Subject: New six-axis robot arm for our machine-building customers

Hello,

We supply builders of palletizing, welding and machine-tending cells, who fit a robot arm into their own machines. We need a floor-mounted six-axis industrial arm, about 300 a year. It is a middle-priced product: cost matters, but our customers notice a sloppy arm.

It must carry 20 kg at the flange, gripper included, and reach 1,720 mm from the base's turning axis to the wrist centre. Cells have conveyors on every side, so it must work all round its base. We need at least 110°/s at the base, 90°/s at shoulder and elbow and 220°/s at the wrist axes, and it should return to a point within ±0.1 mm. Please keep the arm under 250 kg, because customers set it down with a small hoist.

Our plinths have four M16 anchors on a 240 mm square. Grippers follow ISO 9409-1-50-4-M6. The control cabinet stands apart, takes 220 V three-phase and may draw 5.6 kW. The halls are dry but dusty: IP40.

If power fails, the arm must hold its load in any pose. If the control fails at full speed and payload, the base, shoulder and elbow must still be caught soon after the ends of their ranges.

A customer's fitter should be able to connect the arm at one point, without opening it, and to find every axis's zero again after a repair without measuring equipment.

The maker is a general machine shop with a jobbing foundry nearby. Hard dies can't be paid for at this volume, and assembly is by hand, with ordinary keys and a hoist.

Please send us a design with your reasons, and say plainly where it falls short.

Regards,
Purchasing, robot components

# The design

**1. What the load asks of each axis**

The worst pose is the arm stretched out level. From shoulder (J2) to flange is 790 + 802 + 135 = 1,727 mm, so 20 kg gives 20 × 9.81 × 1.727 = 339 N m. With the arm's own weight I estimate 970 N m at J2 and 320 N m at the elbow (J3). The load is taken at the flange's face.

**2. Reach: two equal links and an offset shoulder**

The shoulder stands 130 mm ahead of the base axis (J1). Upper arm and forearm are 790 mm each, and the forearm's axis lies 140 mm above J3. Reach is 130 + 790 + √(790² + 140²) = 1,722 mm.

- A parallel linkage could keep the elbow motor down at the turret. But it jams where its bars line up, every 180°, and this elbow travels 238°. It also adds a rod and pivots. J2 can carry the elbow motor, so the plain serial arm wins.
- J5 and J6 could be driven by nested shafts from the elbow. Their two motors weigh 1.6 kg each and load J2 with only 1.6 × 9.81 × (1.43 + 1.59) = 47 N m. They go in the wrist, and the shafts and bevel gears are saved.

**3. Motors and reducers**

All motors are bought 3,000 rpm servos with brake and absolute encoder. J1 to J3 have cycloidal reducers with main bearings inside; J4 to J6 have strain wave units with crossed roller bearings. Rated torque is motor × ratio × efficiency (0.85 or 0.8).

| Axis | Motor, N m | Ratio | Rated, N m | Static need, N m | °/s at 3,000 rpm |
|---|---|---|---|---|---|
| J1 | 5.7 | 143.7 | 690 | none | 125 |
| J2 | 9.55 | 156 | 1,260 | 970 | 115 |
| J3 | 4.8 | 141 | 570 | 320 | 128 |
| J4 | 1.27 | 60.2 | 60 | 30 | 299 |
| J5 | 1.27 | 70.8 | 70 | 30 | 254 |
| J6 | 1.27 | 50 | 51 | none, if centred | 360 |

The J2 brake holds 16 × 156 = 2,500 N m, J3's 12 × 141 = 1,690 N m, J4's 1.5 × 60.2 = 90 N m and J5's 1.5 × 70.8 = 106 N m.

Acceleration is limited by bearings. With 0.45 s to full speed at full reach, I estimate 1,900 N m of tilt on J1 (2,450 allowed) and 500 N m on J4 (580 allowed). The controller keeps to that ramp.

**4. A full turn with the cables inside**

A motor on the J1 axis would block the way for cables. It stands 108 mm behind, and a 22:86 gear pair drives a hollow reducer. The harness rises through a sleeve of 54 mm bore. Its 605 mm of loose wire takes 180°, about 300° a metre.

The gears come before the reducer, which divides their play: 0.08 mm / (86 × 36.75) × 1,857 mm = 0.05 mm at the flange.

J4 is hollow for the same reason, with its motor 48.5 mm to the side.

**5. Stops that leave the full turn free**

A fixed block would cost the base at least 13° (36 mm of block and dog at 160 mm radius). Instead, the turret's dog tips an S355 lever 20° to either side in a post of the base. The lever is meant to bend in a crash and be renewed.

At J2 and J3, pairs of urethane blocks on the upper arm meet cast abutments. The J2 block is covered over 21 mm of its height: 40 × 44 × 21 mm, less the screw's hole, at 8.5 J/cm³ takes about 300 J when pressed to half.

**6. Structure: iron below, aluminium above**

Base and turret are ductile iron, since their mass doesn't load J2. The castings from the upper arm outward are A356-T6, about 0.4 times as dense.

The upper arm is a hollow beam with 8 mm walls on one side of the shoulder. The reducers' bearings take the tilt, so no second cheek is needed. Eighteen M10 (20 kN each, 81 mm radius) and six M14 (29 kN, 62 mm) hold it to J2. At a friction of 0.12 they grip 4,800 N m, against a peak of 3,700.

The forearm tube is Ø102 with an 8 mm wall at its slimmest. Even J4's 500 N m would give only 500,000 / 51,500 mm³ = 10 MPa there. The wall suits casting and stiffness.

**7. A wrist that stays narrow**

A J5 motor on its own axis would end 214 mm from the middle plane. Lying across the housing and driving by belt, 24 to 34 teeth, it stays under a cover that ends at 116 mm. The J6 motor sits inside the tilting body and drives its reducer directly. A hollow trunnion with a ball bearing carries J5's far side and lets the J6 leads out.

**8. One plug, and zeros by pin**

A single 66-way connector at the rear of the base carries everything. Three harnesses part at plugs behind the elbow and wrist covers. J1, J2 and J3 are zeroed with a 6 mm gauge pin and J5 and J6 with a 4 mm one, through holes in both links. A line on a reducer's case would go out with the reducer, so J1 and J6 too have their holes in parts that stay. J1's pin, 120 mm long, drops through the turret into the base at −115°, and the controller takes that angle. The turret's hole stands toward the rear, where the cast wall leaves the pin's axis more than 6 mm; as far forward, the wall would stand in the pin's way. J6's pin enters the wrist body through a bent steel gauge, which a 6 mm pin and two M6 screws hold on the tool flange; the gauge is shipped with the arm. J4 has a pointer between two holes.

**Making, at 300 a year**

- Sand casting and machining: base, turret, connector box, upper arm, elbow, forearm tube, wrist housing and body, two covers. Patterns are affordable where dies aren't. They ask for 1.5° of draft on most walls and 3 mm of stock on most machined faces.
- Turning: sleeves, J4 ring, J5 shaft, cap and trunnion, J6 adapter, lead guide and hub, tool flange, pulleys. Gears are also hobbed, hardened and ground.
- Laser cutting: plates, dog, lever, pointer, elbow cover, and the loose J6 gauge, which is then bent and reamed and isn't drawn in the model.
- Milling: J4 gear case from plate, buffers from urethane slab.
- Nylon powder printing: the offset cable duct.
- Bought: motors, reducers, bearings, seals, belt, connectors, cable fittings.

**Assembly**

1. Turret upside down: fit the J1 reducer with its gear, then the sleeve and the base. Turn upright.
2. Fit mast, duct, J1 motor and dog.
3. Fit the J2 reducer from the near side, its motor from the far side.
4. Hoist on the upper arm, then the elbow, built aside with J3 and J4.
5. Bolt on the forearm tube, then the finished wrist.
6. Pull in and clamp the harnesses; fit the connector box.
7. Grease, set zeros, close the covers, test brakes, calibrate.

**Check against the brief**

The J5 brake and the stop blocks asked for below aren't in the model that follows yet, and they hold up its release.

- Payload 20 kg: static torque met on every axis. Overhanging grippers need a load diagram.
- Reach 1,720 mm: met, 1,722 mm.
- All-round work: met, ±180°.
- Speeds: met within 3,000 rpm, with 125°/s at J1 (110 asked), 105 and 124 at J2 and J3 (90), and at least 252 at J4 to J6 (220). J2 is set to 105°/s. J1, J4 and J6 are set to 125, 298 and 360°/s, since more would drive their motors past 3,000 rpm.
- ±0.1 mm: to be tested. No encoders sit on the outputs.
- Under 250 kg: met by estimate, 200 kg; a sum piece by piece comes to 217 kg. To be weighed. For the hoist the turret has four M10 holes; the lifting frame that they take has yet to be drawn.
- M16 anchors on 240 mm: met, by four 18 mm holes on that square.
- Tool interface: met, with holes, pin, 31.5 mm recess and the standard's 63 mm outer spigot, without which tools that centre on it wouldn't fit. To make room, the flange's own screws stand outside it on a 75 mm circle, with low heads sunk in the rim, and the hub behind is 90 mm wide.
- 5.6 kW: to be tested. The motors' ratings add up to 7.5 kW, so they can't all run at full power together. The controller caps the cabinet's whole draw at 5.6 kW, which may slow the quickest moves.
- IP40: to be tested. The small cover over the J1 stop has no gasket.
- Holding without power: met by the brakes' ratings while J5's belt is whole, missed at J5 if it tears. J5's brake acts through the belt, so a torn belt would let the tool drop. The brake must move to J5's input shaft, with a pickup that closes it when the belt tears; the side cover grows. The brake's size, the pickup and their wiring have to be worked out.
- Overrun: missed at J2, and at J3 until its block is sized; to be tested at J1. The stops begin to act about 2° past the ranges, and then give. With the rotor's energy J1 brings an estimated 479 J, which bends the lever about 23°. An unbraked J2 brings about 500 J and presses its block past half. The J3 block's screw head lies only 13 mm behind its face. The J2 blocks must be of a harder urethane, which takes at least 500 J / 35 cm³ = 14 J/cm³ when pressed to half, and their lug and abutments must be checked for its higher force. J3's energy must be worked out and its block sized to it.
- One connection: met for the arm itself. It has no air or signal lines for a gripper, so those must run outside. Whether customers need them inside is still to be asked of the buyer.
- Zeros without measuring equipment: met by gauge pin at J1, J2, J3, J5 and J6, also after a reducer is changed; for J5 the side cover must come off first, and for J6 the gripper. J4 is set by eye, which is to be tested.
- Assembly by hand: all screws have hexagon sockets, and a hoist lifts the heavy parts. That a key reaches every screw is to be tried on the first arm.
- Cost: not costed. Drives, castings and machining have to be priced at 300 a year before release.

Other weak spots: J4 to J6 have no hard stops. At J4 an overrun would overtwist the wires that pass through, and at J5 it would drive the tool flange against the wrist housing, so stops for these two must be designed. The cable loop stands about 70 mm out behind the shoulder. Beyond J2 = +82° the lower cable outlet passes the J1 motor with about 2 mm, so a taller fitting won't do, and the tolerances of fitting and motor must be added up against that gap. The reducers' lengths and output holes must be held against suppliers' drawings before patterns are ordered.

design.py (build123d, millimetres) builds the pieces and their assembly, and ends with product, the parts list, where each made piece names the folder of its shop programs. Its other words: bodies: what moves as one, the first standing still; joins: how the copies of a body hold; joints: a tree, each at 0 in the pose drawn; stops: copies that meet at the end of a range; couples: gears, screws, belts and cables; followers: pushed along until they touch; order: each copy with the way it comes from, and how far; show: about six seconds of the product at work; stands: false if it is held, hung or bolted down; mounted: what a wall, door or bench holds; pushed: stays until it is moved on; in_place: wound, tied or threaded where it sits; yearly: how many are made in a year; spec: the ratings, loads, sizes and flows of such a product; drives: what moves each axis; tools: tool points with their payload; unit: two parts of one bought reducer or screw; harnesses: wires and cables with their ends, holds and runs, cut to length. Part 1 of 4:

FILE: design.py
"""Six-axis industrial robot arm: 20 kg payload, 1,720 mm reach to the wrist centre."""

from dataclasses import dataclass, replace
from functools import cache
from math import acos, asin, atan2, cos, degrees, hypot, pi, radians, sin, sqrt, tan

from build123d import *


# ---------------------------------------------------------------- kinds of feature

PITCH = {3: 0.5, 4: 0.7, 5: 0.8, 6: 1, 8: 1.25, 10: 1.5, 12: 1.75, 14: 2, 25: 1.5}
CLEARANCE = {3: 3.4, 4: 4.5, 5: 5.5, 6: 6.6, 8: 9, 10: 11, 12: 13.5, 14: 15.5}  # ISO 273, medium
CAP_HEAD = {3: (5.5, 2.5), 4: (7, 3), 5: (8.5, 4), 6: (10, 5), 8: (13, 6), 10: (16, 8), 12: (18, 10), 14: (21, 12)}
BUTTON_KEY = {3: 2, 4: 2.5, 5: 3, 6: 4}
LOW_HEAD = {5: (3, 3.5), 8: (5, 5)}  # DIN 7984: key, height
KEYS = {14: (5, 2), 22: (6, 2.5), 35: (10, 3)}  # DIN 6885: the key's width, and its height over the shaft
KEY_ROOM = 0.3
PLAY, WIDE_PLAY = 0.04, 0.12  # come off pilots and spigots, the second from 140 mm across
PRESS = 0.01  # on the rings of ball bearings: k5 shafts, K7 housings; and on the stop lever's m6 pin
SEAL_PRESS = 0.2  # on the rubber rim of a shaft seal
LEAD = 0.5  # lead-in chamfers
STOCK = 3  # on cast faces that are machined
DRAFT = 1.5
BLEND = 3  # in the inside corners of castings


def face_at(way, level, u=0, v=0):
    """A plane that looks along way. u and v are the two other coordinates, in the order x, y, z."""
    if isinstance(way, Plane):
        return Plane(way.from_local_coords((u, v, level)), way.x_dir, way.z_dir)
    sign = 1 if way[0] == "+" else -1
    return {"X": Plane((level, u, v), (0, 1, 0), (sign, 0, 0)),
            "Y": Plane((u, level, v), (1, 0, 0), (0, sign, 0)),
            "Z": Plane((u, v, level), (1, 0, 0), (0, 0, sign))}[way[1]]


def polar(r, angle, centre=(0, 0)):
    return centre[0] + r * cos(radians(angle)), centre[1] + r * sin(radians(angle))


def beside(r, across, angle, centre=(0, 0)):
    """r along the ray at that angle, and then across it, counterclockwise."""
    return polar(across, angle + 90, polar(r, angle, centre))


def circle_of(count, d, first=0, centre=(0, 0)):
    return [polar(d / 2, first + 360 * k / count, centre) for k in range(count)]


def clusters(groups, each, d, step, first, centre=(0, 0)):
    return [polar(d / 2, first + 360 * g / groups + step * (k - (each - 1) / 2), centre) for g in range(groups) for k in range(each)]


def corners(width, height, centre=(0, 0)):
    return [(centre[0] + i * width / 2, centre[1] + j * height / 2) for i, j in ((1, 1), (-1, 1), (-1, -1), (1, -1))]


@dataclass
class Holes:
    """Holes that enter the face at level. With thread, they are tapped so deep; sink is a counterbore (d, height) above that face."""
    way: str | Plane
    level: float
    points: list
    d: float
    depth: float
    thread: float = 0
    sink: tuple = ()
    blind: bool = False
    reamed: bool = False

    @property
    def drill(self):
        return round(self.d - PITCH[self.d] + 0.001, 1) if self.thread else self.d

    def mouths(self, above=0):
        return [face_at(self.way, self.level, *p).offset(above).location for p in self.points]


def tapped(way, level, points, size, length, through=False, sink=()):
    return Holes(way, level, points, size, length if through else length + 3 * PITCH[size], length, sink, not through)


def bolted(way, level, points, size, grip, sink=()):
    return Holes(way, level, points, CLEARANCE[size], grip, sink=sink)


@dataclass
class Seat:
    """A round machined face at level, cleared to height above it. A fit is an H7 bore with a lead-in."""
    way: str | Plane
    level: float
    d: float
    height: float
    centre: tuple = (0, 0)
    fit: bool = False


@dataclass
class Land:
    """An oblong machined face at level, cleared to height above it."""
    way: str | Plane
    level: float
    size: tuple
    height: float
    centre: tuple = (0, 0)
    corner: float = 10


@dataclass
class Round:
    """A turned piece along z from 0: (diameter, z where it ends) for each step of its outside and of its bore."""
    outside: list
    inside: list = ()

    @property
    def length(self):
        return self.outside[-1][1]

    def contour(self, inner=False):
        """(r, z) along the outside or the bore, with each edge that stands out chamfered."""
        steps, out, points, z0 = (self.inside if inner else self.outside), (-1 if inner else 1), [], 0
        for k, (d, z1) in enumerate(steps):
            rise = [out * (d - steps[n][0]) / 2 if 0 <= n < len(steps) else d for n in (k - 1, k + 1)]
            a, b = (max(min(LEAD, h / 2, (z1 - z0) / 4), 0) for h in rise)
            points += [(d / 2 - out * a, z0), (d / 2, z0 + a), (d / 2, z1 - b), (d / 2 - out * b, z1)]
            z0 = z1
        return list(dict.fromkeys(points)) or [(0, 0), (0, self.length)]


@dataclass(frozen=True)
class Frame:
    """A servo motor's standard flange and shaft."""
    side: float
    diagonal: float
    flange: float
    pilot: float
    pilot_h: float
    circle: float
    screw: int
    shaft: int
    shaft_l: float
    shoulder: float
    end_screw: int

    def holes(self, centre=(0, 0)):
        return circle_of(4, self.circle, 45, centre)


@dataclass(frozen=True)
class Motor:
    """A servo motor: its flange on z = 0, the shaft toward +z, then stator, brake and encoder toward -z."""
    name: str
    grams: int
    frame: Frame
    stator: float
    rotor: tuple
    brake_frame: Frame
    brake: float
    encoder: tuple
    sockets: str


@dataclass(frozen=True)
class Cycloid:
    """A two-stage cycloidal reducer: the seat of its case on z = 0, the carrier's face toward +z."""
    name: str
    grams: int
    ratio: float
    d: float
    flange: float
    front: float
    pilot: float
    pilot_l: float
    carrier: float
    face: float
    rear: float
    bore: float


@dataclass(frozen=True)
class Gear:
    module: float
    teeth: int
    z0: float
    z1: float
    backlash: float = 0.04  # off each tooth, so twice this in a mesh; the flanks are ground after hardening

    @property
    def tip(self):
        return self.module * (self.teeth + 2)


@dataclass(frozen=True)
class Stop:
    """Two urethane buffers on the upper arm, with a cast lug between their backs. Their faces lie spread to each side of the angle middle."""
    hub: tuple
    middle: float
    spread: float
    r: float
    size: tuple
    seat: float

    def plane(self, way):
        """Under a buffer's face: x runs from its back to its face."""
        angle = self.middle + way * self.spread
        x, z = polar(1, angle + way * 90)
        return Plane(face_at("+Y", self.seat, *polar(self.r, angle, self.hub)).origin, (x, 0, z), (0, 1, 0))

    @property
    def bolt(self):
        return bolted("+Z", 10, [(10 - self.size[0], 0)], 6, 10, (11, self.size[2] - 10))


# ---------------------------------------------------------------- axes

SHOULDER = (130, 375)  # J2: ahead of J1, above the floor
UPPER_ARM = 790  # J2 to J3
ELBOW_RISE = 140  # J3 to the forearm's axis
FOREARM = 790  # J3 to the wrist centre
WRIST = 135  # wrist centre to the flange's face
POSE = {"J1": 0, "J2": 27, "J3": -19, "J4": 0, "J5": 0, "J6": 0}  # from arm upright and forearm level
RANGE = {"J1": (-180, 180), "J2": (-108, 88), "J3": (-80, 158), "J4": (-180, 180), "J5": (-132, 132), "J6": (-360, 360)}
SPEED = {"J1": 125, "J2": 105, "J3": 124, "J4": 298, "J5": 252, "J6": 360}
# Rated and peak: motor x ratio x efficiency (0.85 cycloidal, 0.8 strain wave), threefold at the peak; J5 and J6 end at their reducers' limit.
TORQUE = {"J1": (690, 2000), "J2": (1260, 3700), "J3": (570, 1700), "J4": (60, 180), "J5": (70, 127), "J6": (51, 127)}
PAYLOAD = 20
# The peaks are for emergency stops. At full reach and payload the controller takes 0.45 s to full speed, which tilts the J1 bearings
# with 1,900 N m (2,450 allowed, 4,900 in an emergency) and the J4 bearing with 500 N m (580 allowed).
OVERRUN = 2  # degrees from the end of a range to its hard stop
GAUGE_PINS = {"J1": 6, "J2": 6, "J3": 6, "J5": 4, "J6": 4}  # at zero, a pin of this size slides through reamed holes in both links
J1_ZERO = (130, 115)  # radius and angle of the turret's gauge hole, where the wall above clears the pin: it stands over the base's at J1 = -115 degrees
# J6's pin goes through a loose gauge, held on the tool flange by its pin hole and two M6 screws

# ---------------------------------------------------------------- bought drives
# Motor flanges and shaft diameters are the standard ones; the reducers' diameters and masses, and the outputs of the size 25 units,
# follow the types named. Lengths and the holes in the other outputs are fitted to this arm and are no one maker's

FRAME_60 = Frame(60, 78, 7, 50, 3, 70, 5, 14, 25, 3.5, 5)
FRAME_130 = Frame(130, 165, 12, 110, 5, 145, 8, 22, 58, 8, 6)
FRAME_180 = Frame(180, 226, 18, 114.3, 3, 200, 12, 35, 60, 5, 8)
SERVO = "AC servo motor 220 V 3000 rpm {}, with shaft seal, 24 V holding brake {} N m and 23-bit multi-turn absolute encoder"
J1_MOTOR = Motor(SERVO.format("1.8 kW 5.7 N m", 12), 9000, FRAME_130, 112, (66, 70), FRAME_130, 36, (62, 40), "round")
J2_MOTOR = Motor(SERVO.format("3 kW 9.55 N m", 16), 16000, FRAME_180, 90, (96, 50), FRAME_130, 36, (62, 40), "round")
J3_MOTOR = Motor(SERVO.format("1.5 kW 4.8 N m", 12), 7000, FRAME_130, 78, (66, 42), FRAME_130, 36, (62, 40), "round")
J4_MOTOR = Motor(SERVO.format("400 W 1.27 N m, rear sockets", 1.5), 1600, FRAME_60, 68, (32, 40), FRAME_60, 30, (56, 20), "rear")
J5_MOTOR = replace(J4_MOTOR, name=SERVO.format("400 W 1.27 N m, rear sockets, 30 mm shaft", 1.5), frame=replace(FRAME_60, shaft_l=30))
J6_MOTOR = replace(J4_MOTOR, name=SERVO.format("400 W 1.27 N m, flying leads", 1.5), sockets="leads")
MOTORS = {"J1": J1_MOTOR, "J2": J2_MOTOR, "J3": J3_MOTOR, "J4": J4_MOTOR, "J5": J5_MOTOR, "J6": J6_MOTOR}
J1_REDUCER = Cycloid("hollow cycloidal reducer, RV-100C size, 36.75:1, with main bearings and flanged sun gear", 19500, 36.75, 252, 63, 63, 199, 8, 176, 76, 8, 96)
J2_REDUCER = Cycloid("cycloidal reducer, RV-N type, 238 mm case, 156:1, with main bearings", 22100, 156, 238, 14, 24, 200, 40, 180, 32, 56, 50)
J3_REDUCER = Cycloid("cycloidal reducer, RV-N type, 208 mm case, 141:1, with main bearings", 13000, 141, 208, 14, 14, 172, 28, 152, 24, 36, 35)
CYCLOIDS = {"J1": J1_REDUCER, "J2": J2_REDUCER, "J3": J3_REDUCER}
MAIN_BEARING = 12  # section of the cycloidal reducers' angular-contact bearings
OUTPUT_SEAL = 6
ROLLERS = {"J4": ((96, 120, 13), 28), "J5": ((60, 78, 10), 10), "J6": ((60, 78, 10), 10)}  # crossed roller bearings, and their heights in the units
DOWEL = (6, 16)
CORD, CORD_GROOVE, CORD_AT = 2.5, (2, 3.3), -4.5  # O-rings on the reducers' pilots
# The other faces that close a grease room are set on liquid gasket, drawn round each screw hole: the carriers, the sleeves' flanges,
# the J1, J4 and J6 motors, the J4 ring, and both ends of the strain wave reducers. Plugs go in with thread sealant
WAVE_RATIO = 50
WAVE_32 = "hollow strain wave reducer, size 32, 50:1, with crossed roller bearing"
W32_CASE, W32_OUTPUT, W32_LENGTH, W32_SPIGOT, W32_SHAFT, W32_BORE, W32_TAIL = 112, 142, 51, (100, 3), 45, 36, 13
WAVE_25 = "strain wave reducer, CSG size 25, 50:1, with crossed roller bearing"
W25_D, W25_FLANGE, W25_CASE, W25_BARREL, W25_OUTPUT, W25_FACE, W25_PILOT, W25_BORE = 107, 16, 86, 24, 68, 28, 62, 20
W25_HUB, W25_WEB = -11, (-1, 2)  # the wave generator's hub end, and the web that its screw bears on
W25_CASE_HOLES, W25_OUTPUT_HOLES, W25_REAR_HOLES = circle_of(12, 96, 15), circle_of(8, 42, 22.5), circle_of(4, 74)
J1_BEARING, J5_BEARING, TRUNNION_BEARING = (70, 90, 10), (15, 28, 7), (40, 62, 12)  # 6814, 6902-2RS, 6908-2RS
SEALS = {"J1": (60, 75, 8), "J2": (50, 70, 10), "J3": (35, 52, 7), "J4": (30, 40, 7)}  # DIN 3760
BUNDLE = {"J1": 18.5, "J2": 16, "J4": 14, "J5": 5.5}  # the diameter of the harness where it is clamped
CLIP_BAND, CLIP_WIDTH, CLIP_TAB = 1.5, 14, 9
CLIP_BOLT = bolted("+Z", CLIP_BAND + 0.5, [(0, 0)], 5, CLIP_BAND + 0.5)
STUD = 10  # thread length of the grease nipples
GROMMET = (8, 3, 3)  # length in its hole; thickness and overhang of its rim
GASKET, GASKET_FITTED = 1, 0.75  # nitrile-bonded cork, squeezed by 1.5 N m on the cover screws

# ---------------------------------------------------------------- base and connector box

FOOT, FOOT_H, FOOT_EAR, ANCHORS = 304, 22, 78, 240
BASE_H, BASE_D, BASE_ROOM_D, BASE_DECK, BASE_BORE = 88, 262, 226, 64, 100
BASE_REAR = -138
BUTTRESS = [(-STOCK, 112, 150), (BASE_H + STOCK, 96, 133)]  # z, width, reach
BASE_WAIST = (252, 34)  # the drum is drawn in above the anchors: diameter, top
TUNNEL, TUNNEL_Z = (44, 22), 38
ENTRY = (76, 28, 12)  # the split frame that closes the tunnel and grips the harness
ENTRY_BOLTS = bolted("+Z", ENTRY[2], circle_of(2, 62), 5, ENTRY[2])
TURRET_Z = 160
J1_FACE = TURRET_Z - J1_REDUCER.face
# J1 stop: the dog tips a lever over in the base's post, and so has its full turn. The lever bears the drive's 13 kN without set;
# in a crash it bends at 25 kN, takes 390 J in 19 degrees, and is then renewed
POST_X, POST_HALF, POST_Z = (-188, -130), 38, (62, 104)
LEVER_X, LEVER_Z, LEVER_T, LEVER_SWING, LEVER_PIN = -165, 76, 20, 20, (12, 45)
LEVER_ROOT, LEVER_TIP = (26, 36), (16, 100)  # width, and height above the pin
LEVER_EYE = Holes("+Z", LEVER_T, [(0, 0)], LEVER_PIN[0] + 0.1, LEVER_T)
LEVER_PIN_THREAD = Holes("+Z", LEVER_PIN[1], [(0, 0)], 6, 20, thread=12, blind=True)  # ISO 8735: draws the pin out when the lever is renewed
BOX_HOLES = corners(110, 36, (0, 52))
J1_DRAIN_AT, J1_DRAIN_Z = polar(71, 100), 74  # old grease leaves under the reducer, between two carrier screws
BASE_SOLE = Land("-Z", 0, (FOOT + 20, FOOT + 20), STOCK)
BASE_TOP = Land("+Z", BASE_H, (280, 290), STOCK + 1, (POST_X[1] + 141, 0))
BASE_PILOT = Seat("+Z", J1_FACE, J1_REDUCER.carrier, BASE_H - J1_FACE, fit=True)
BASE_PADS = [Land("-X", BASE_REAR, (144, 70), 8, (0, POST_Z[0] - 36)), *(Land("-X", BASE_REAR, (36, 70), 8, (way * (POST_HALF + 19), 70)) for way in (1, -1))]
POST_TOP = Land("+Z", POST_Z[1], (70, 90), STOCK, (sum(POST_X) / 2, 0))
POST_SLOT = Land("+Z", POST_Z[0] - 1, (LEVER_T + 1, round(2 * (POST_Z[1] - LEVER_Z) * tan(radians(LEVER_SWING)) + LEVER_ROOT[0] / cos(radians(LEVER_SWING)), 1)),
                 POST_Z[1] - POST_Z[0] + 1, (LEVER_X, 0), 7)
POST_CORNERS = [Seat("+Z", POST_Z[1] - 16, 10, 16, corner) for corner in corners(*(v - 6 for v in POST_SLOT.size), POST_SLOT.centre)]
POST_PIN = Holes("-X", POST_X[0] + 2, [(0, LEVER_Z)], LEVER_PIN[0], LEVER_PIN[1] + 2, sink=(16, 3), blind=True, reamed=True)
BASE_ANCHORS = Holes("+Z", FOOT_H - 1.5, corners(ANCHORS, ANCHORS), 18, FOOT_H - 1.5, sink=(34, 3))  # M16 anchors
BASE_DOWELS = Holes("-Z", 0, [(90, 136), (-90, -136)], 12, FOOT_H, reamed=True)
BASE_CARRIER = bolted("-Z", BASE_DECK + 2, circle_of(9, 142), 12, J1_FACE - BASE_DECK - 2, (22, 3))
BASE_ENTRY = tapped("-X", BASE_REAR, [(y, TUNNEL_Z) for y, _ in ENTRY_BOLTS.points], 5, 10)
BASE_SUMP = Holes("+Z", J1_FACE, [J1_DRAIN_AT], 9, J1_FACE - J1_DRAIN_Z + 4, blind=True)
BASE_DRAIN = Holes("+Y", 133, [(J1_DRAIN_AT[0], J1_DRAIN_Z)], 8, 63, 10, (14, 6), True)
BASE_BOX = tapped("-X", BASE_REAR, BOX_HOLES, 6, 12)
BASE_ZERO = Holes("+Z", BASE_H, [(J1_ZERO[0], 0)], GAUGE_PINS["J1"], 12, blind=True, reamed=True)
BASE_CUTS = [BASE_SOLE, BASE_TOP, BASE_PILOT, *BASE_PADS, BASE_ANCHORS, BASE_DOWELS, BASE_CARRIER, BASE_ENTRY, BASE_SUMP, BASE_DRAIN, BASE_BOX,
             BASE_ZERO, POST_TOP, POST_SLOT, *POST_CORNERS, POST_PIN]

BOX_REAR, BOX_SHOULDER, BOX_Z, BOX_HALF, BOX_NOSE, BOX_WALL, BOX_FRONT_WALL = -259, -168, (15, 130), (101, 96), 66, 6, 10
BOX_MID = sum(BOX_Z) / 2
BOX_MOUTH, BOX_WAY = (152, 96), (ENTRY[0] + 4, ENTRY[1] + 3)
BOX_NOTCH = (POST_X[0] - 2, POST_HALF + 2, POST_Z[0] - 2)  # round the base's post: rear, half width, floor
PLATE, PLATE_T = (182, 108), 6
PLATE_HOLES = [(y, BOX_MID + z) for y in (-84, 84) for z in (-44, 0, 44)]
STOP_COVER, STOP_COVER_T = [(-212, 22), (-196, 22), (-196, 48), (-142, 48), (-142, 37), (LEVER_X - LEVER_T / 2 - 2, 37)], 3  # half its outline
STOP_COVER_HOLES = [(-204, -13), (-204, 13)]
BOX_FRONT = Land("+X", BASE_REAR, (170, 130), STOCK, (0, BOX_MID))
BOX_BACK = Land("-X", BOX_REAR, (220, 130), 6, (0, BOX_MID))
BOX_TOP = Land("+Z", BOX_Z[1], (90, 110), STOCK, (-176, 0))
BOX_BOLTS = bolted("-X", BASE_REAR - BOX_FRONT_WALL, BOX_HOLES, 6, BOX_FRONT_WALL, (13, 3))
BOX_PLATE = tapped("-X", BOX_REAR, PLATE_HOLES, 4, 11)
BOX_STOP = tapped("+Z", BOX_Z[1], STOP_COVER_HOLES, 5, 9)
BOX_EARTH = tapped("-X", BASE_REAR - 13, [(57, 96)], 5, 13, True, (16, 3))
BOX_CUTS = [BOX_FRONT, BOX_BACK, BOX_TOP, BOX_BOLTS, BOX_PLATE, BOX_STOP, BOX_EARTH]
SOCKET_AT, SOCKET_FLANGE, SOCKET_BODY, SOCKET_CUTOUT, SOCKET_INSERT = (-16, 47), (113, 43, 5), (93, 43, 29), (84, 35), 8  # size 16B
SOCKET_HOLES = corners(103, 32)
HOOD_H, HOOD_GLAND = 52, (31, 40, 46)  # its two glands: diameter, length, spacing
BOARD, BOARD_Z, STANDOFF = (140, 46, 1.6), 94, (4.2, 12)
BOARD_HOLES = corners(130, 36)
HOLDER_AT, HOLDER_PEGS = (55, 12), [(-2.75, -6), (-49.25, 6)]  # Keystone 2460 holder of the backup cell
PLATE_BOLTS = bolted("-Z", 0, PLATE_HOLES, 4, PLATE_T)
PLATE_SOCKET = tapped("-Z", 0, [(SOCKET_AT[0] + y, SOCKET_AT[1] + z) for y, z in SOCKET_HOLES], 4, PLATE_T, True)
PLATE_STANDOFFS = Holes("-Z", 0, [(y, BOARD_Z + z) for y, z in BOARD_HOLES], STANDOFF[0], PLATE_T)
LOCK_WASHER = (5.3, 10, 1.2)  # DIN 6798 A
EARTH_STACK = LOCK_WASHER[2] + 1  # with the ring terminal
PLATE_EARTH = tapped("+Z", PLATE_T, [(60, 38)], 5, PLATE_T, True)
SOCKET_BOLTS = bolted("+Z", SOCKET_FLANGE[2], SOCKET_HOLES, 4, SOCKET_FLANGE[2])
STOP_COVER_BOLTS = bolted("+Z", STOP_COVER_T, STOP_COVER_HOLES, 5, STOP_COVER_T)

# ---------------------------------------------------------------- J1 gearing and turret

J1_WHEEL, J1_PINION = Gear(2, 86, 3, 21), Gear(2, 22, 43, 65)
J1_MOTOR_AT = (-J1_WHEEL.module * (J1_WHEEL.teeth + J1_PINION.teeth) / 2, 0)
J1_INPUT_TOP, J1_INPUT_BORE = 12, 68  # the flange of the reducer's sun gear, above the turret's underside
CENTRE_GEAR = Round([(J1_INPUT_BORE - PLAY, J1_WHEEL.z0), (J1_WHEEL.tip, J1_WHEEL.z1), (73, 26), (J1_BEARING[0] + PRESS, 36)], [(62, 36)])
CENTRE_GEAR_Z = TURRET_Z + J1_INPUT_TOP - J1_WHEEL.z0
CENTRE_GEAR_BOLTS = bolted("+Z", 15, circle_of(6, 85), 5, 12, (9.5, 6))
J1_PINION_SEAT, J1_WASHER = FRAME_130.shaft_l - FRAME_130.shoulder + 0.5, (27, 5)  # the shaft's end screw draws it against the shoulder
J1_PINION_BLANK = Round([(38, J1_PINION.z0), (J1_PINION.tip, J1_PINION.z1)], [(FRAME_130.shaft, J1_PINION_SEAT), (J1_WASHER[0] + 1, J1_PINION.z1)])
J1_PINION_SET = tapped("+X", 19, [(0, 20)], 4, 7, True)
J1_WAY = 64  # the bore of the reducer's carrier
J1_SLEEVE = Round([(92, 5), (J1_WAY - PLAY, 11), (SEALS["J1"][0], 146)], [(54, 146)])
J1_SLEEVE_BOLTS = bolted("-Z", 0, circle_of(4, 78, 45), 5, 5)
TURRET_FLANGE, TURRET_DECK, MOTOR_PAD = (252, 184), 222, (132, 218, 244)
TURRET_ROWS = [(170, -124, 125, 248), (225, -126, 152, 234), (265, -112, 190, 216), (330, -68, 215, 206), (440, -8, 215, 200)]  # z, rear, front, width
NOOK = (42, -72)  # the J1 motor and the harness stand behind this x and beyond this y
DRUM_D, DRUM_FACE, J2_MOTOR_FACE, MOTOR_RECESS = 266, -106, -26, 232
LIFT_PADS, LIFT_PAD_FACE = [(-68, 172), (68, 172)], 127
DOG_FACE, DOG_Z, DOG_T, DOG_HEAD, DOG_STEM, DOG_CORNER = 146, 208, 20, (58, 26), (36, 20, 62), 5
DOG_LUG = (6, 8)  # the dog's head lies so deep in a pocket with walls so thick
DOG_HOLES = circle_of(2, 34)
DOG_BOLTS = bolted("+Z", 8, DOG_HOLES, 12, 8, (19, DOG_T - 8))
SCOOP = ((104, -97, 216), (58, 17, 22), (12, 27))  # centre, half axes, lean and turn
J2_STOP = Stop((0, 0), 90, 36, 145, (40, 44, 24), -133)
J2_ABUTMENTS = [(J2_STOP.middle + end + way * (J2_STOP.spread + OVERRUN), way, tail) for end, way, tail in zip(RANGE["J2"], (-1, 1), (44, 22))]
ABUTMENT = (118, 168, 22, -130)  # inner and outer radius, thickness at the tip, top
J2_ZERO = (139, 76)  # radius and angle of the gauge holes
DUCT_Z, DUCT_FOOT, DUCT_WALL, DUCT_AT = TURRET_DECK + 4, (80, 6), 3, (-20, 16.75)
DUCT_ROWS = [(DUCT_Z, (0, 0), 64), (240, (0, 0), 64), (320, DUCT_AT, 34), (510, DUCT_AT, 34)]  # z, middle, bore
DUCT_BOLTS = bolted("+Z", DUCT_Z + DUCT_FOOT[1], circle_of(2, 96, 60), 5, DUCT_FOOT[1])
MAST_HOLES = [polar(124.5, a, SHOULDER) for a in (135, 160)]
GEAR_ROOM_D, GEAR_ROOM_TOP = 186, CENTRE_GEAR_Z + 26
TURRET_SOLE = Seat("-Z", TURRET_Z, 330, 6)
TURRET_PILOT = Seat("-Z", TURRET_Z + 9, J1_REDUCER.pilot, 9, fit=True)
TURRET_CEILING = Seat("-Z", GEAR_ROOM_TOP, 112, STOCK)
TURRET_BEARING = Seat("-Z", GEAR_ROOM_TOP + J1_BEARING[2] + 0.3, J1_BEARING[1] + PRESS, J1_BEARING[2] + 0.3, fit=True)  # the outer ring slides in
TURRET_SEAL = Seat("-Z", TURRET_BEARING.level + 10, SEALS["J1"][1], 10, fit=True)
TURRET_CASE = tapped("-Z", TURRET_Z, clusters(2, 7, 230, 22.5, 90), 10, 17.5)
TURRET_J1_ZERO = Holes("+Z", TURRET_Z + 20, [polar(*J1_ZERO)], GAUGE_PINS["J1"], 21, sink=(12, 8), reamed=True)  # beside a lifting pad
TURRET_PAD = Land("+Z", MOTOR_PAD[2], (150, 137), 6, J1_MOTOR_AT)
TURRET_J1_PILOT = Seat("+Z", MOTOR_PAD[2] - 6, FRAME_130.pilot, 6, J1_MOTOR_AT, True)
TURRET_PINION = Seat("+Z", TURRET_Z + 8, 50, TURRET_J1_PILOT.level - TURRET_Z - 8, J1_MOTOR_AT)
TURRET_J1_MOTOR = tapped("+Z", MOTOR_PAD[2], FRAME_130.holes(J1_MOTOR_AT), 8, 18)
TURRET_NIPPLE = tapped("+Z", TURRET_DECK - 3, [(20, 72)], 8, 26, True, (18, 4))
TURRET_DUCT = tapped("+Z", DUCT_Z, DUCT_BOLTS.points, 5, 12)
TURRET_FACE = Seat("-Y", DRUM_FACE, J2_REDUCER.d + 6, DRUM_FACE - ABUTMENT[3], SHOULDER)
TURRET_J2_PILOT = Seat("-Y", DRUM_FACE + J2_REDUCER.pilot_l + 2, J2_REDUCER.pilot, J2_REDUCER.pilot_l + 2, SHOULDER, True)
J2_CASE_HOLES = circle_of(16, 220, 11.25)
TURRET_J2_CASE = tapped("-Y", DRUM_FACE, [(SHOULDER[0] + x, SHOULDER[1] + z) for x, z in J2_CASE_HOLES], 10, 19)
TURRET_ZERO = Holes("-Y", DRUM_FACE + 1, [polar(*J2_ZERO, SHOULDER)], GAUGE_PINS["J2"], 28, reamed=True)
TURRET_LIFT_PADS = {way: Land(way, sign * LIFT_PAD_FACE, (200, 44), STOCK, (0, LIFT_PADS[0][1])) for way, sign in (("-Y", -1), ("+Y", 1))}
TURRET_LIFT_HOLES = {way: tapped(way, pad.level, LIFT_PADS, 10, 14) for way, pad in TURRET_LIFT_PADS.items()}
TURRET_RIM = Seat("+Y", 0, DRUM_D + 4, STOCK, SHOULDER)
TURRET_J2_FLOOR = Seat("+Y", J2_MOTOR_FACE, MOTOR_RECESS - 3, STOCK, SHOULDER)
TURRET_MOTOR_PILOT = Seat("+Y", J2_MOTOR_FACE - 4, FRAME_180.pilot, 4, SHOULDER, True)
TURRET_J2_SEAL = Seat("+Y", TURRET_MOTOR_PILOT.level - SEALS["J2"][2], *SEALS["J2"][1:], SHOULDER, True)
TURRET_J2_MOTOR = tapped("+Y", J2_MOTOR_FACE, FRAME_180.holes(SHOULDER), 12, 20)
TURRET_MAST = tapped("+Y", 0, MAST_HOLES, 6, 12)
TURRET_DOG_LAND = Land("+X", DOG_FACE, (DOG_HEAD[0] + 0.3, DOG_HEAD[1] + 10), DOG_LUG[0] + 2, (0, DOG_Z - 4.9), DOG_CORNER)
TURRET_DOG = tapped("+X", DOG_FACE, [(y, DOG_Z) for y, _ in DOG_HOLES], 12, 20)
TURRET_CUTS = [TURRET_SOLE, TURRET_PILOT, TURRET_CEILING, TURRET_BEARING, TURRET_SEAL, TURRET_CASE, TURRET_J1_ZERO, TURRET_PAD, TURRET_J1_PILOT,
               TURRET_PINION, TURRET_J1_MOTOR, TURRET_NIPPLE, TURRET_DUCT, TURRET_FACE, TURRET_J2_PILOT, TURRET_J2_CASE, TURRET_ZERO,
               *TURRET_LIFT_PADS.values(), *TURRET_LIFT_HOLES.values(), TURRET_RIM, TURRET_J2_FLOOR, TURRET_MOTOR_PILOT,
               TURRET_J2_SEAL, TURRET_J2_MOTOR, TURRET_MAST, TURRET_DOG_LAND, TURRET_DOG]
MAST, MAST_T = [(2, 404), (32, 404), (32, 440), (60, 468), (36, 586), (-32, 586), (-32, 515), (2, 515)], 6
MAST_CLIPS = [((DUCT_AT[0], 521), 0, BUNDLE["J1"]), ((-14, 574), -22, BUNDLE["J2"])]  # where, lean, bundle
DUCT_STAY = bolted("+Y", MAST_T + DUCT_FOOT[1], [(14, 484)], 5, DUCT_FOOT[1])
MAST_BOLTS = bolted("-Z", 0, MAST_HOLES, 6, MAST_T)
MAST_CLIP_HOLES = tapped("-Z", 0, [polar(d / 2 + CLIP_TAB, lean, at) for at, lean, d in MAST_CLIPS], 5, MAST_T, True)
MAST_STAY = tapped("-Z", 0, DUCT_STAY.points, 5, MAST_T, True)

# ---------------------------------------------------------------- upper arm: J2 at the origin, J3 up z

HUBS = ((0, 0), (0, UPPER_ARM))
ARM_LEAN = 2  # the elbow end stands nearer the middle plane
ARM_INNER, ARM_PARTING, ARM_EDGE, ARM_OUTER, ARM_WALL = -130, -137, -190, -211, 8
ARM_WIDEST, ARM_CROWN = (117, 97, 73), (105, 86, 36)  # radii at J2 and J3, half the waist
ARM_ROOM = (170, 632)
RECESSES = [(96, 130, 42, -157), (78, 128, 32, -136)]  # radius, length and half width of the tongue, floor
J3_SEAT = -88
# These heads press 190 MPa into A356-T6, which bears 300: M8 at 20, M10 at 40, M12 at 50 and M14 at 80 N m
J2_SMALL, J2_LARGE = clusters(3, 6, 162, 14, 90), clusters(3, 2, 124, 22, 90)
J3_SMALL, J3_LARGE = clusters(3, 6, 132, 12.5, 30), clusters(3, 2, 98, 23, 30)
J3_STOP = Stop(HUBS[1], -76, 22, 126, (28, 32, 24), -110)
J3_ZERO = (124, J3_STOP.middle)  # radius and angle of the gauge holes
STOPS = {"J2": J2_STOP, "J3": J3_STOP}
WINDOWS, WINDOW_D = [(225, -121, 30), (470, -110, -30)], 60  # core holes that the harness uses: z, pad's face, turn
PAD_STOCK = 4  # on the pads round them, as cast
OUTLET_FLANGE, OUTLET_BEND, OUTLET_D, OUTLET_CIRCLE = (92, 5), 32, 32, 78
OUTLET_MOUTH, OUTLET_GRIP = (OUTLET_BEND - 12, 0, OUTLET_FLANGE[1] + OUTLET_BEND), 12
OUTLET_BOLTS = bolted("+Z", OUTLET_FLANGE[1], circle_of(4, OUTLET_CIRCLE, 45), 5, OUTLET_FLANGE[1])
ARM_RELIEFS = [Seat("+Y", -133, 244, 8, HUBS[0]), Seat("+Y", -106, 214, 8, HUBS[1])]
ARM_PILOTS = [Seat("+Y", seat - unit.face, unit.carrier, relief.level - seat + unit.face, relief.centre, True)
              for seat, unit, relief in zip((DRUM_FACE, J3_SEAT), (J2_REDUCER, J3_REDUCER), ARM_RELIEFS)]
ARM_FLOORS = [Seat("-Y", floor, 2 * r - 9, 2.5, hub) for (r, _, _, floor), hub in zip(RECESSES, HUBS)]
ARM_GRIP = [pilot.level - floor.level for pilot, floor in zip(ARM_PILOTS, ARM_FLOORS)]
ARM_BOLTS = [bolted("-Y", ARM_FLOORS[k].level, [(x, z + HUBS[k][1]) for x, z in points], size, ARM_GRIP[k])
             for k, points, size in ((0, J2_SMALL, 10), (0, J2_LARGE, 14), (1, J3_SMALL, 8), (1, J3_LARGE, 12))]
ARM_GREASE = [tapped("-Y", ARM_FLOORS[0].level, [polar(66, 30), polar(66, 270)], 8, ARM_GRIP[0], True),
              tapped("-Y", ARM_FLOORS[1].level, [polar(58, 90, HUBS[1]), polar(58, 330, HUBS[1])], 8, ARM_GRIP[1], True)]
ARM_FIXINGS = [tapped("-Y", ARM_OUTER + z * tan(radians(ARM_LEAN)) - 0.5, [(0, z)], 8, 12) for z in (146, 647)]
ARM_PADS = [Seat("+Y", y, OUTLET_FLANGE[0] + 14, PAD_STOCK, (0, z)) for z, y, _ in WINDOWS]
ARM_OUTLETS = [tapped("+Y", y, circle_of(4, OUTLET_CIRCLE, 45 + turn, (0, z)), 5, 16, True) for z, y, turn in WINDOWS]
ARM_EARTH = tapped("+Y", -104, [(28, 585)], 5, 8, sink=(26, STOCK + 1))
ARM_BEDS = [Land(stop.plane(way), 0, (stop.size[0] + run, stop.size[1] + 10 + inward), stop.size[2], ((run - stop.size[0]) / 2, -way * inward / 2), 5)
            for stop, run, inward in ((J2_STOP, 56, 16), (J3_STOP, 6, 0)) for way in (1, -1)]
ARM_BUFFERS = [tapped(stop.plane(way), 0, stop.bolt.points, 6, 12) for stop in STOPS.values() for way in (1, -1)]
ARM_ZEROS = [Holes("+Y", stop.seat + stop.size[2] - 1, [polar(*zero, stop.hub)], GAUGE_PINS[j], 12, blind=True, reamed=True)
             for (j, stop), zero in zip(STOPS.items(), (J2_ZERO, J3_ZERO))]
ARM_CUTS = [*ARM_RELIEFS, *ARM_PILOTS, *ARM_FLOORS, *ARM_BOLTS, *ARM_GREASE, *ARM_FIXINGS, *ARM_PADS, *ARM_OUTLETS, ARM_EARTH,
            *ARM_BEDS, *ARM_BUFFERS, *ARM_ZEROS]

# ---------------------------------------------------------------- elbow: J3 at the origin, the forearm along x

J4_AXIS = (0, ELBOW_RISE)
RING_D, RING_L, RING_SPIGOT, RING_WEB = 170, 56, 3, 12
CASE_D = RING_D + 2
J3_MOTOR_FACE, ELBOW_DRUM, ELBOW_SIDES, ELBOW_FRONT, ELBOW_FLOOR, ELBOW_WALL = -24, 220, (-83, 93), 100, 96, 8
ELBOW_PARTING = J3_MOTOR_FACE + STOCK
ELBOW_ROOF, ELBOW_EAVES = (190, 219), (166, 176)  # height at the rear and front; where the near and far sides slope in
ELBOW_ARC = (104, 144, -102)  # the rib whose ends the J3 buffers meet: inner and outer radius, top
J3_ABUTMENTS = [(J3_STOP.middle - end + way * (J3_STOP.spread + OVERRUN)) % 360 for end, way in zip(RANGE["J3"], (1, -1))]
ELBOW_CHIN = [(96, -44), (128, 20), (136, 68), (122, 92), (ELBOW_FRONT + 5, 109)]  # from the drum up to the J4 ring
HATCH = Plane((-86, 18, 143), (0, 1, 0), (-cos(radians(30)), 0, sin(radians(30))))  # the sloping rear face
HATCH_MOUTH, HATCH_COVER, HATCH_T, HATCH_HOLES = (126, 72), (140, 94), 3, corners(96, 83)  # the J4 motor comes out here
HATCH_LINTEL = 174  # the mouth's upper lip is cut back level to here
HATCH_BOLTS = bolted("+Z", HATCH_T, HATCH_HOLES, 4, HATCH_T)
J3_CASE_HOLES = circle_of(16, 190, 11.25)
RING_HOLES = clusters(4, 2, 157, 26, 45)
CASE_DOWELS = [(-20, 56), (20, -56)]
ELBOW_GLAND_AT = (-66, 14)
ELBOW_BRIDGE = (50, 36, 8, ELBOW_RISE - 5)  # x, length, thickness, top: the forearm harness is tied to it
ELBOW_FACE = Seat("-Y", J3_SEAT, J3_REDUCER.d + 7, J3_SEAT - ELBOW_ARC[2])
ELBOW_PILOT = Seat("-Y", J3_SEAT + J3_REDUCER.pilot_l + 2, J3_REDUCER.pilot, J3_REDUCER.pilot_l + 2, fit=True)
ELBOW_CASE = tapped("-Y", J3_SEAT, J3_CASE_HOLES, 8, 17)
ELBOW_ZERO = Holes("-Y", ELBOW_SIDES[0], [polar(*J3_ZERO)], GAUGE_PINS["J3"], 24, reamed=True)
ELBOW_ZERO_WAY = Holes("+Y", J3_MOTOR_FACE, ELBOW_ZERO.points, 9, 40, blind=True)
ELBOW_MOTOR_FACE = Land("+Y", J3_MOTOR_FACE, (200, 210), STOCK, (-30, -35))
ELBOW_MOTOR_PILOT = Seat("+Y", J3_MOTOR_FACE - 6, FRAME_130.pilot, 6, fit=True)
ELBOW_SEAL = Seat("+Y", ELBOW_MOTOR_PILOT.level - SEALS["J3"][2], *SEALS["J3"][1:], fit=True)
ELBOW_MOTOR = tapped("+Y", J3_MOTOR_FACE, FRAME_130.holes(), 8, 15)
NIPPLE_DIP = 40
ELBOW_NIPPLE = tapped(face_at("+X", 0, -53).rotated((0, NIPPLE_DIP, 0)), 106, [(0, 0)], 8, 27, True, (16, 5))
ELBOW_CLIP = (-100, -24)
ELBOW_CLIP_HOLE = tapped("+Y", J3_MOTOR_FACE, [(ELBOW_CLIP[0] + BUNDLE["J2"] / 2 + CLIP_TAB, ELBOW_CLIP[1])], 5, 11)
ELBOW_NOSE = Seat("+X", ELBOW_FRONT, CASE_D + 4, 38, J4_AXIS)
ELBOW_CHEEKS = [Land("+X", ELBOW_FRONT, size, 7, centre) for size, centre in (((200, 70), (4, 195)), ((60, 100), (76, 132)))]
ELBOW_RING = tapped("+X", ELBOW_FRONT, [(y, z + ELBOW_RISE) for y, z in RING_HOLES], 5, 12)
ELBOW_DOWELS = Holes("+X", ELBOW_FRONT, [(y, z + ELBOW_RISE) for y, z in CASE_DOWELS], 6, 11, blind=True, reamed=True)
ELBOW_HATCH = Land(HATCH, 0, (200, 140), 6, (-14, 0))
ELBOW_COVER = tapped(HATCH, 0, HATCH_HOLES, 4, 7.5)
ELBOW_GLAND = tapped("-Z", ELBOW_FLOOR + 1, [ELBOW_GLAND_AT], 25, 10, True, (36, 4))
ELBOW_CUTS = [ELBOW_FACE, ELBOW_PILOT, ELBOW_CASE, ELBOW_ZERO, ELBOW_ZERO_WAY, ELBOW_MOTOR_FACE, ELBOW_MOTOR_PILOT, ELBOW_SEAL, ELBOW_MOTOR,
              ELBOW_NIPPLE, ELBOW_CLIP_HOLE, ELBOW_NOSE, *ELBOW_CHEEKS, ELBOW_RING, ELBOW_DOWELS, ELBOW_HATCH, ELBOW_COVER, ELBOW_GLAND]

# ---------------------------------------------------------------- J4: each piece along z, from its rear face

J4_BACKLASH = 0.08  # leaves room for the play of the ring's spigot, which lies between the two gears' centres
J4_WHEEL, J4_PINION = Gear(1, 53, 0, 10, J4_BACKLASH), Gear(1, 44, 11.5, 22.5, J4_BACKLASH)
J4_MOTOR_AT = (J4_WHEEL.module * (J4_WHEEL.teeth + J4_PINION.teeth) / 2, 0)
CASE_L, CASE_FLOOR, CASE_BORE, CASE_EAR, CASE_FLAT = 30, 15, 148, (92, 88), 85.4
RING_X = ELBOW_FRONT + CASE_L - RING_SPIGOT
J4_SEAT = RING_X + RING_WEB
TUBE_X = J4_SEAT + W32_LENGTH
CASE_POCKET = Seat("+Z", CASE_FLOOR, CASE_BORE, CASE_L - CASE_FLOOR, fit=True)
CASE_RECESS = Seat("+Z", CASE_FLOOR - 3, 50, 3)  # for the heads of the gear's screws
CASE_SEAL = Seat("+Z", CASE_RECESS.level - SEALS["J4"][2], *SEALS["J4"][1:], fit=True)
CASE_WAY = Seat("+Z", -1, SEALS["J4"][0] + 2, CASE_SEAL.level + 1)
CASE_PILOT = Seat("-Z", CASE_FLOOR + 0.5, FRAME_60.pilot, CASE_FLOOR + 0.5, J4_MOTOR_AT, True)
CASE_BOLTS = bolted("-Z", 0, RING_HOLES, 5, CASE_L)
CASE_MOTOR = tapped("-Z", 0, FRAME_60.holes(J4_MOTOR_AT), 5, 10.5)
CASE_PINS = Holes("-Z", 0, CASE_DOWELS, 6.02, 8, blind=True, reamed=True)
POINTER_HOLES = [(0, 0), (9, 0)]
CASE_POINTER = tapped("-X", -CASE_FLAT, [(0, 15 + x) for x, _ in POINTER_HOLES], 4, 6.5)
CASE_GREASE = tapped("+X", CASE_EAR[0], [(-20, 21)], 8, 23, True)
CASE_VENT = tapped("+Y", CASE_D / 2 - 1, [(0, 20)], 8, 13, True, (16, 2))
CASE_CUTS = [CASE_POCKET, CASE_RECESS, CASE_SEAL, CASE_WAY, CASE_PILOT, CASE_BOLTS, CASE_MOTOR, CASE_PINS, CASE_POINTER, CASE_GREASE, CASE_VENT]
POINTER = (78, 18, 3, 5)  # length, width, thickness, hole from the end
POINTER_BOLTS = bolted("+Z", POINTER[2], POINTER_HOLES, 4, POINTER[2])
J4_RING = Round([(CASE_BORE - WIDE_PLAY, RING_SPIGOT), (RING_D, RING_SPIGOT + RING_L)], [(50, RING_WEB), (W32_CASE, RING_WEB + 3), (W32_OUTPUT + 2, RING_SPIGOT + RING_L)])
RING_BOLTS = bolted("+Z", RING_SPIGOT + 30, RING_HOLES, 5, 30, (9.5, RING_L - 30))
RING_REDUCER = bolted("-Z", 5.5, circle_of(12, 98), 5, RING_WEB - 5.5, (9.5, 5.5))
J4_GEAR = Round([(J4_WHEEL.tip, J4_WHEEL.z1), (W32_BORE - PLAY, J4_WHEEL.z1 + 3)], [(32, J4_WHEEL.z1 + 3)])
J4_GEAR_BOLTS = bolted("-Z", 0, circle_of(6, 40.5), 3, J4_WHEEL.z1)
J4_PINION_BLANK = Round([(30, J4_PINION.z0), (J4_PINION.tip, J4_PINION.z1)], [(FRAME_60.shaft, J4_PINION.z1)])
J4_PINION_SET = tapped("+X", 15, [(0, 6)], 4, 7, True)
J4_SLEEVE = Round([(SEALS["J4"][0], 96), (60, 100)], [(26, 100)])
J4_SLEEVE_BOLTS = bolted("+Z", J4_SLEEVE.length, circle_of(4, 48, 45), 4, 4)

# ---------------------------------------------------------------- forearm tube, along z from its root

NECK_X, NECK, NECK_PILOT = -246, (108, 109, 28), 92  # where the wrist housing begins, from the wrist centre
TUBE_L = FOREARM + NECK_X - TUBE_X
TUBE_ROOT, TUBE_TIP_T, TUBE_D, TUBE_TAPER, TUBE_WALL = (144, 35), 12, (116, 102), 210, 8
NECK_HOLES = clusters(4, 2, 114, 20, 45)
TUBE_ROOT_BOLTS = bolted("-Z", 0, clusters(4, 3, 130, 15, 45), 6, TUBE_ROOT[1])
TUBE_TIP_BOLTS = bolted("+Z", TUBE_L, NECK_HOLES, 5, TUBE_TIP_T)
TUBE_DOWEL = Holes("+Z", TUBE_L, [polar(56, 45)], DOWEL[0] + 0.02, 8, blind=True, reamed=True)  # clocks the wrist to the J4 zero mark
TUBE_MARK = (-77, TUBE_ROOT[1] / 2 + 1)  # x and z of the pad
TUBE_MARK_HOLES = Holes("-X", TUBE_MARK[0], circle_of(2, 10, 0, (0, TUBE_MARK[1])), 3, 4, blind=True)  # at zero the pointer stands between them
TUBE_PILOT = Seat("-Z", W32_SPIGOT[1] + 2, W32_SPIGOT[0], W32_SPIGOT[1] + 2, fit=True)
TUBE_SPIGOT = 4
TUBE_BACKS = [(TUBE_ROOT[1], 118), (TUBE_L - TUBE_TIP_T - 6, 104)]  # 6 mm cuts that face the flanges under the screw heads: z, diameter

# ---------------------------------------------------------------- wrist: its centre at the origin

BELT_SIDE, CABLE_SIDE = (66, 60, 46), (44, 44, 30)  # each cheek: radius about J5, half its height at the rear, corner radius there
FORK_R, FORK_REAR, FORK_PARTING = BELT_SIDE[0], -216, -60
FORK_SIDE, FORK_GAP, FORK_THROAT, FORK_BOSS = 76, 56, -123, (57, 48, 46.5)
COVER_EDGE, COVER_TOP, COVER_WALL, COVER_RIM, COVER_BEVEL, COVER_GRIP = 99, 115, 4, 12, 18, 16
COVER_SCOOP = (-84, 36, 300, 26, 21)  # middle, half waist, radius, run and drop of its slope
COVER_SCREW_INSET = 6.5
LID_EDGE, LID_TOP, LID_BEVEL, LID_GRIP = 86, 98, 14, 7  # the cable side's cover
BODY_SIDE, BODY_REAR, BODY_HALF, BODY_HUB, BODY_NOSE, BODY_NECK, BODY_FRONT = 42, -66, 39, 88, 106, 52, 72
BODY_ROOM, BODY_FAR, BODY_FLANK, BODY_RIM = (64, -60), 51, 38, 3.5
LEAD_GROOVE = (20, 1.5)  # the J6 motor's leads lie in it while the motor slides in
J5_SEAT = -BODY_SIDE - W25_FACE
BELT_PITCH, BELT_TEETH, BELT_W, BELT_BACK, BELT_LINE = 5, 95, 8, 1.7, 0.57  # HTD 475-5M
PULLEY_TEETH, PULLEY_W, PULLEY_FLANGE, GROOVE = (24, 34), 10.5, 1.2, (3.2, 2.2, 0.5)  # HTD 5M groove: width, depth, tip radius
PULLEY_D = [n * BELT_PITCH / pi - 2 * BELT_LINE for n in PULLEY_TEETH]
PULLEYS = [Round(steps, [(FRAME_60.shaft, steps[-1][1])]) for d, hub in zip(PULLEY_D, ([(26, PULLEY_W + 6)], []))
           for steps in [[(round(d + 5), PULLEY_FLANGE), (d, PULLEY_W), *hub]]]
PULLEY_SETS = [tapped("+X", 16, [(0, 5.5)], 4, 8, True, (4.5, d / 2 - 16)) for d in PULLEY_D]
J5_MOTOR_AT = (-164.8, 0)  # the belt's centre distance
MOTOR_BAY = (72, 70)
MOTOR_PLATE, MOTOR_PLATE_T, SLOT_TRAVEL = [(-31, -27), (-10, -46), (40, -46), (40, 46), (-10, 46), (-31, 27)], 5, 4
MOTOR_PLATE_SLOTS = [(x, z) for x in (-3, 30) for z in (-40, 40)]
MOTOR_PLATE_HOLES = tapped("+Z", MOTOR_PLATE_T, FRAME_60.holes(), 5, MOTOR_PLATE_T, True)
FORK_CLIP = (-52, -18)

FORK_BAR = (63, -15, 8)  # y, z, diameter: the forearm harness is tied to it


def cover_holes(cheek, stations, *nose):
    r, half, corner = cheek
    upper = [*(polar(r - COVER_SCREW_INSET, angle) for angle in nose),
             *((x, r - COVER_SCREW_INSET - (r - half) * x / (FORK_REAR + corner)) for x in stations),
             polar(corner - COVER_SCREW_INSET, 125, (FORK_REAR + corner, half - corner))]
    return [(x, way * z) for way in (1, -1) for x, z in upper]


COVER_HOLES = {"-Y": cover_holes(BELT_SIDE, (-37, -114), 49), "+Y": cover_holes(CABLE_SIDE, (-30, -114))}
SIDES = {"-Y": -1, "+Y": 1}
TRUNNION_SEAT, TRUNNION_PILOT, TRUNNION_FLANGE, TRUNNION_HOLES = 67, 63, (80, 4), circle_of(4, 72, 45)
FORK_FACES = {way: Land(way, s * FORK_SIDE, (300, 150), STOCK, (-75, 0)) for way, s in SIDES.items()}
FORK_RECESS = {"-Y": Seat("-Y", J5_SEAT, W25_D + 1, FORK_SIDE + J5_SEAT), "+Y": Seat("+Y", TRUNNION_SEAT, TRUNNION_FLANGE[0] + 1, FORK_SIDE - TRUNNION_SEAT)}
FORK_BORE = {"-Y": Seat("-Y", 1 - FORK_BOSS[2], W25_CASE, 1 - J5_SEAT - FORK_BOSS[2], fit=True),
             "+Y": Seat("+Y", FORK_GAP - 1, TRUNNION_PILOT, TRUNNION_SEAT - FORK_GAP + 1, fit=True)}
FORK_CASE = {"-Y": tapped("-Y", J5_SEAT, W25_CASE_HOLES, 5, 11.5), "+Y": tapped("+Y", TRUNNION_SEAT, TRUNNION_HOLES, 4, TRUNNION_SEAT - FORK_GAP, True)}
FORK_COVER = {way: tapped(way, s * FORK_SIDE, COVER_HOLES[way], 4, 10.5) for way, s in SIDES.items()}
FORK_PLATE = tapped("-Y", -FORK_SIDE, [(J5_MOTOR_AT[0] + x, z) for x, z in MOTOR_PLATE_SLOTS], 5, 12.5)
FORK_CLIP_HOLE = tapped("+Y", FORK_SIDE, [(FORK_CLIP[0], FORK_CLIP[1] + BUNDLE["J5"] / 2 + CLIP_TAB)], 5, 11)
FORK_NECK = Seat("-X", NECK_X, 146, STOCK)
FORK_PILOT = Seat("-X", NECK_X + TUBE_SPIGOT + 1, NECK_PILOT, TUBE_SPIGOT + 1, fit=True)
FORK_TUBE = tapped("-X", NECK_X, NECK_HOLES, 5, 10)
FORK_DOWEL = Holes("-X", NECK_X, TUBE_DOWEL.points, DOWEL[0], 11, blind=True, reamed=True)
FORK_EARTH = tapped("+Y", FORK_SIDE, [(-66, 22)], 5, 8)
FORK_ZERO = Holes("-Y", -FORK_SIDE, [(60, 0)], GAUGE_PINS["J5"], FORK_SIDE - FORK_GAP + 1, reamed=True)
FORK_CUTS = [*(cuts[way] for cuts in (FORK_FACES, FORK_RECESS, FORK_BORE, FORK_CASE, FORK_COVER) for way in SIDES),
             FORK_PLATE, FORK_CLIP_HOLE, FORK_NECK, FORK_PILOT, FORK_TUBE, FORK_DOWEL, FORK_EARTH, FORK_ZERO]
COVER_FACE = Land("+Y", -FORK_SIDE, (300, 150), 2, (-75, 0))
COVER_RELIEF = Seat("+Y", J5_SEAT - W25_FLANGE - 1, W25_D + 3, W25_FLANGE + 1 - J5_SEAT - FORK_SIDE)  # round the J5 reducer
COVER_BOLTS = bolted("-Y", -FORK_SIDE - COVER_GRIP, COVER_HOLES["-Y"], 4, COVER_GRIP, (8, 18))
LID_BOLTS = bolted("-Y", -FORK_SIDE - LID_GRIP, COVER_HOLES["+Y"], 4, LID_GRIP, (8, 14))
CAP_BOSS, CAP_T, CAP_SPIGOT, CAP_D = (40, 5), 11, 5, 84
# The belt's 150 N put 320 N on the outer bearing (C = 4.3 kN): 20,000 h at top speed
CAP_RIB, J5_SHIM = (7.1, 8.9), (15.1, 17.8, 2)  # between the two bearings: they take the wave generator's thrust both ways
J5_CAP = Round([CAP_BOSS, (CAP_D, CAP_T), (W25_PILOT - PLAY, CAP_T + CAP_SPIGOT)],
               [(J5_BEARING[1] + PRESS, CAP_RIB[0]), (25, CAP_RIB[1]), (J5_BEARING[1] + PRESS, CAP_T + CAP_SPIGOT)])  # the outer rings slide in
J5_CAP_BOLTS = bolted("-Z", CAP_BOSS[1], W25_REAR_HOLES, 4, CAP_T - CAP_BOSS[1])
J5_SHAFT = Round([(FRAME_60.shaft - 0.02, PULLEY_W), (17.5, PULLEY_W + 1), (J5_BEARING[0] + PRESS, PULLEY_W + J5_CAP.length + 0.7),
                  (FRAME_60.shaft - 0.02, PULLEY_W + J5_CAP.length + 10.5)])
SHAFT_KEY_L, KEYSEAT_FLOOR = 8, 4
SHAFT_KEYS = (5, J5_SHAFT.length - 5)
TRUNNION_Y = BODY_FAR - TRUNNION_BEARING[2]
TRUNNION_L = TRUNNION_SEAT + TRUNNION_FLANGE[1] - TRUNNION_Y
TRUNNION = Round([(TRUNNION_BEARING[0] - 0.02, 12.5), (45, 15), (TRUNNION_PILOT - PLAY, TRUNNION_SEAT - TRUNNION_Y), (TRUNNION_FLANGE[0], TRUNNION_L)],
                 [(33, 19), (52, TRUNNION_L)])
TRUNNION_BOLTS = bolted("+Z", TRUNNION_L, TRUNNION_HOLES, 4, TRUNNION_FLANGE[1])
ADAPTER_T = 10
J6_ADAPTER = Round([(CAP_D - PLAY / 2, ADAPTER_T), (W25_PILOT - PLAY / 2, ADAPTER_T + 4)], [(FRAME_60.pilot, ADAPTER_T + 4)])  # centres J6 in the body
ADAPTER_BOLTS = bolted("-Z", 0, W25_REAR_HOLES, 4, ADAPTER_T)
ADAPTER_MOTOR = tapped("-Z", 0, FRAME_60.holes(), 5, ADAPTER_T, True)
BODY_FACES = {"-Y": Seat("-Y", -BODY_SIDE - BODY_RIM, BODY_HUB + 6, STOCK), "+Y": Seat("+Y", BODY_FAR, BODY_HUB + 6, STOCK + 1)}
BODY_PILOT = Seat("-Y", -BODY_SIDE, W25_OUTPUT, BODY_RIM, fit=True)
BODY_EYE = Seat("+Y", TRUNNION_Y, TRUNNION_BEARING[1] - 2 * PRESS, TRUNNION_BEARING[2], fit=True)
BODY_GUIDE = Seat("+Y", TRUNNION_Y - 4, 58, 4)
LEAD_GUIDE = Round([(BODY_GUIDE.d + 0.05, 3.5), (26, 22)], [(20, 22)])  # turns with the body, and carries the J6 leads through the trunnion
BODY_WAY = Seat("+Y", BODY_ROOM[0] / 2 - 1, 56, 4)
BODY_SPOT = Seat("+Y", -35.5, BODY_WAY.d, 4)
BODY_BOLTS = bolted("-Y", -BODY_SIDE, W25_OUTPUT_HOLES, 8, BODY_SIDE + BODY_SPOT.level)  # 22 N m, 13.5 kN each: they grip 270 N m at a friction of 0.12
BODY_ZERO = Holes("-Y", 3 - BODY_NOSE / 2, FORK_ZERO.points, GAUGE_PINS["J5"], 5, sink=(6, 4), blind=True, reamed=True)
BODY_J6_ZERO = Holes("+Z", BODY_NOSE / 2 - 3, [(65, 0)], GAUGE_PINS["J6"], 5, sink=(6, 4), blind=True, reamed=True)
BODY_FACE = Seat("+X", BODY_FRONT, BODY_NOSE + 14, STOCK)
BODY_BORE = Seat("+X", BODY_FRONT - 15, CAP_D, 15, fit=True)
BODY_CASE = tapped("+X", BODY_FRONT, W25_CASE_HOLES, 5, 10.5)
BODY_CUTS = [*BODY_FACES.values(), BODY_PILOT, BODY_EYE, BODY_GUIDE, BODY_WAY, BODY_SPOT, BODY_BOLTS, BODY_ZERO, BODY_J6_ZERO, BODY_FACE, BODY_BORE, BODY_CASE]
J6_SEAT = BODY_FRONT + W25_FLANGE
FLANGE_SPIGOT, FLANGE_D, FLANGE_L, HUB_D = 3, 90, 13, 60
TOOL_SPIGOT = (63, 6)  # diameter, length
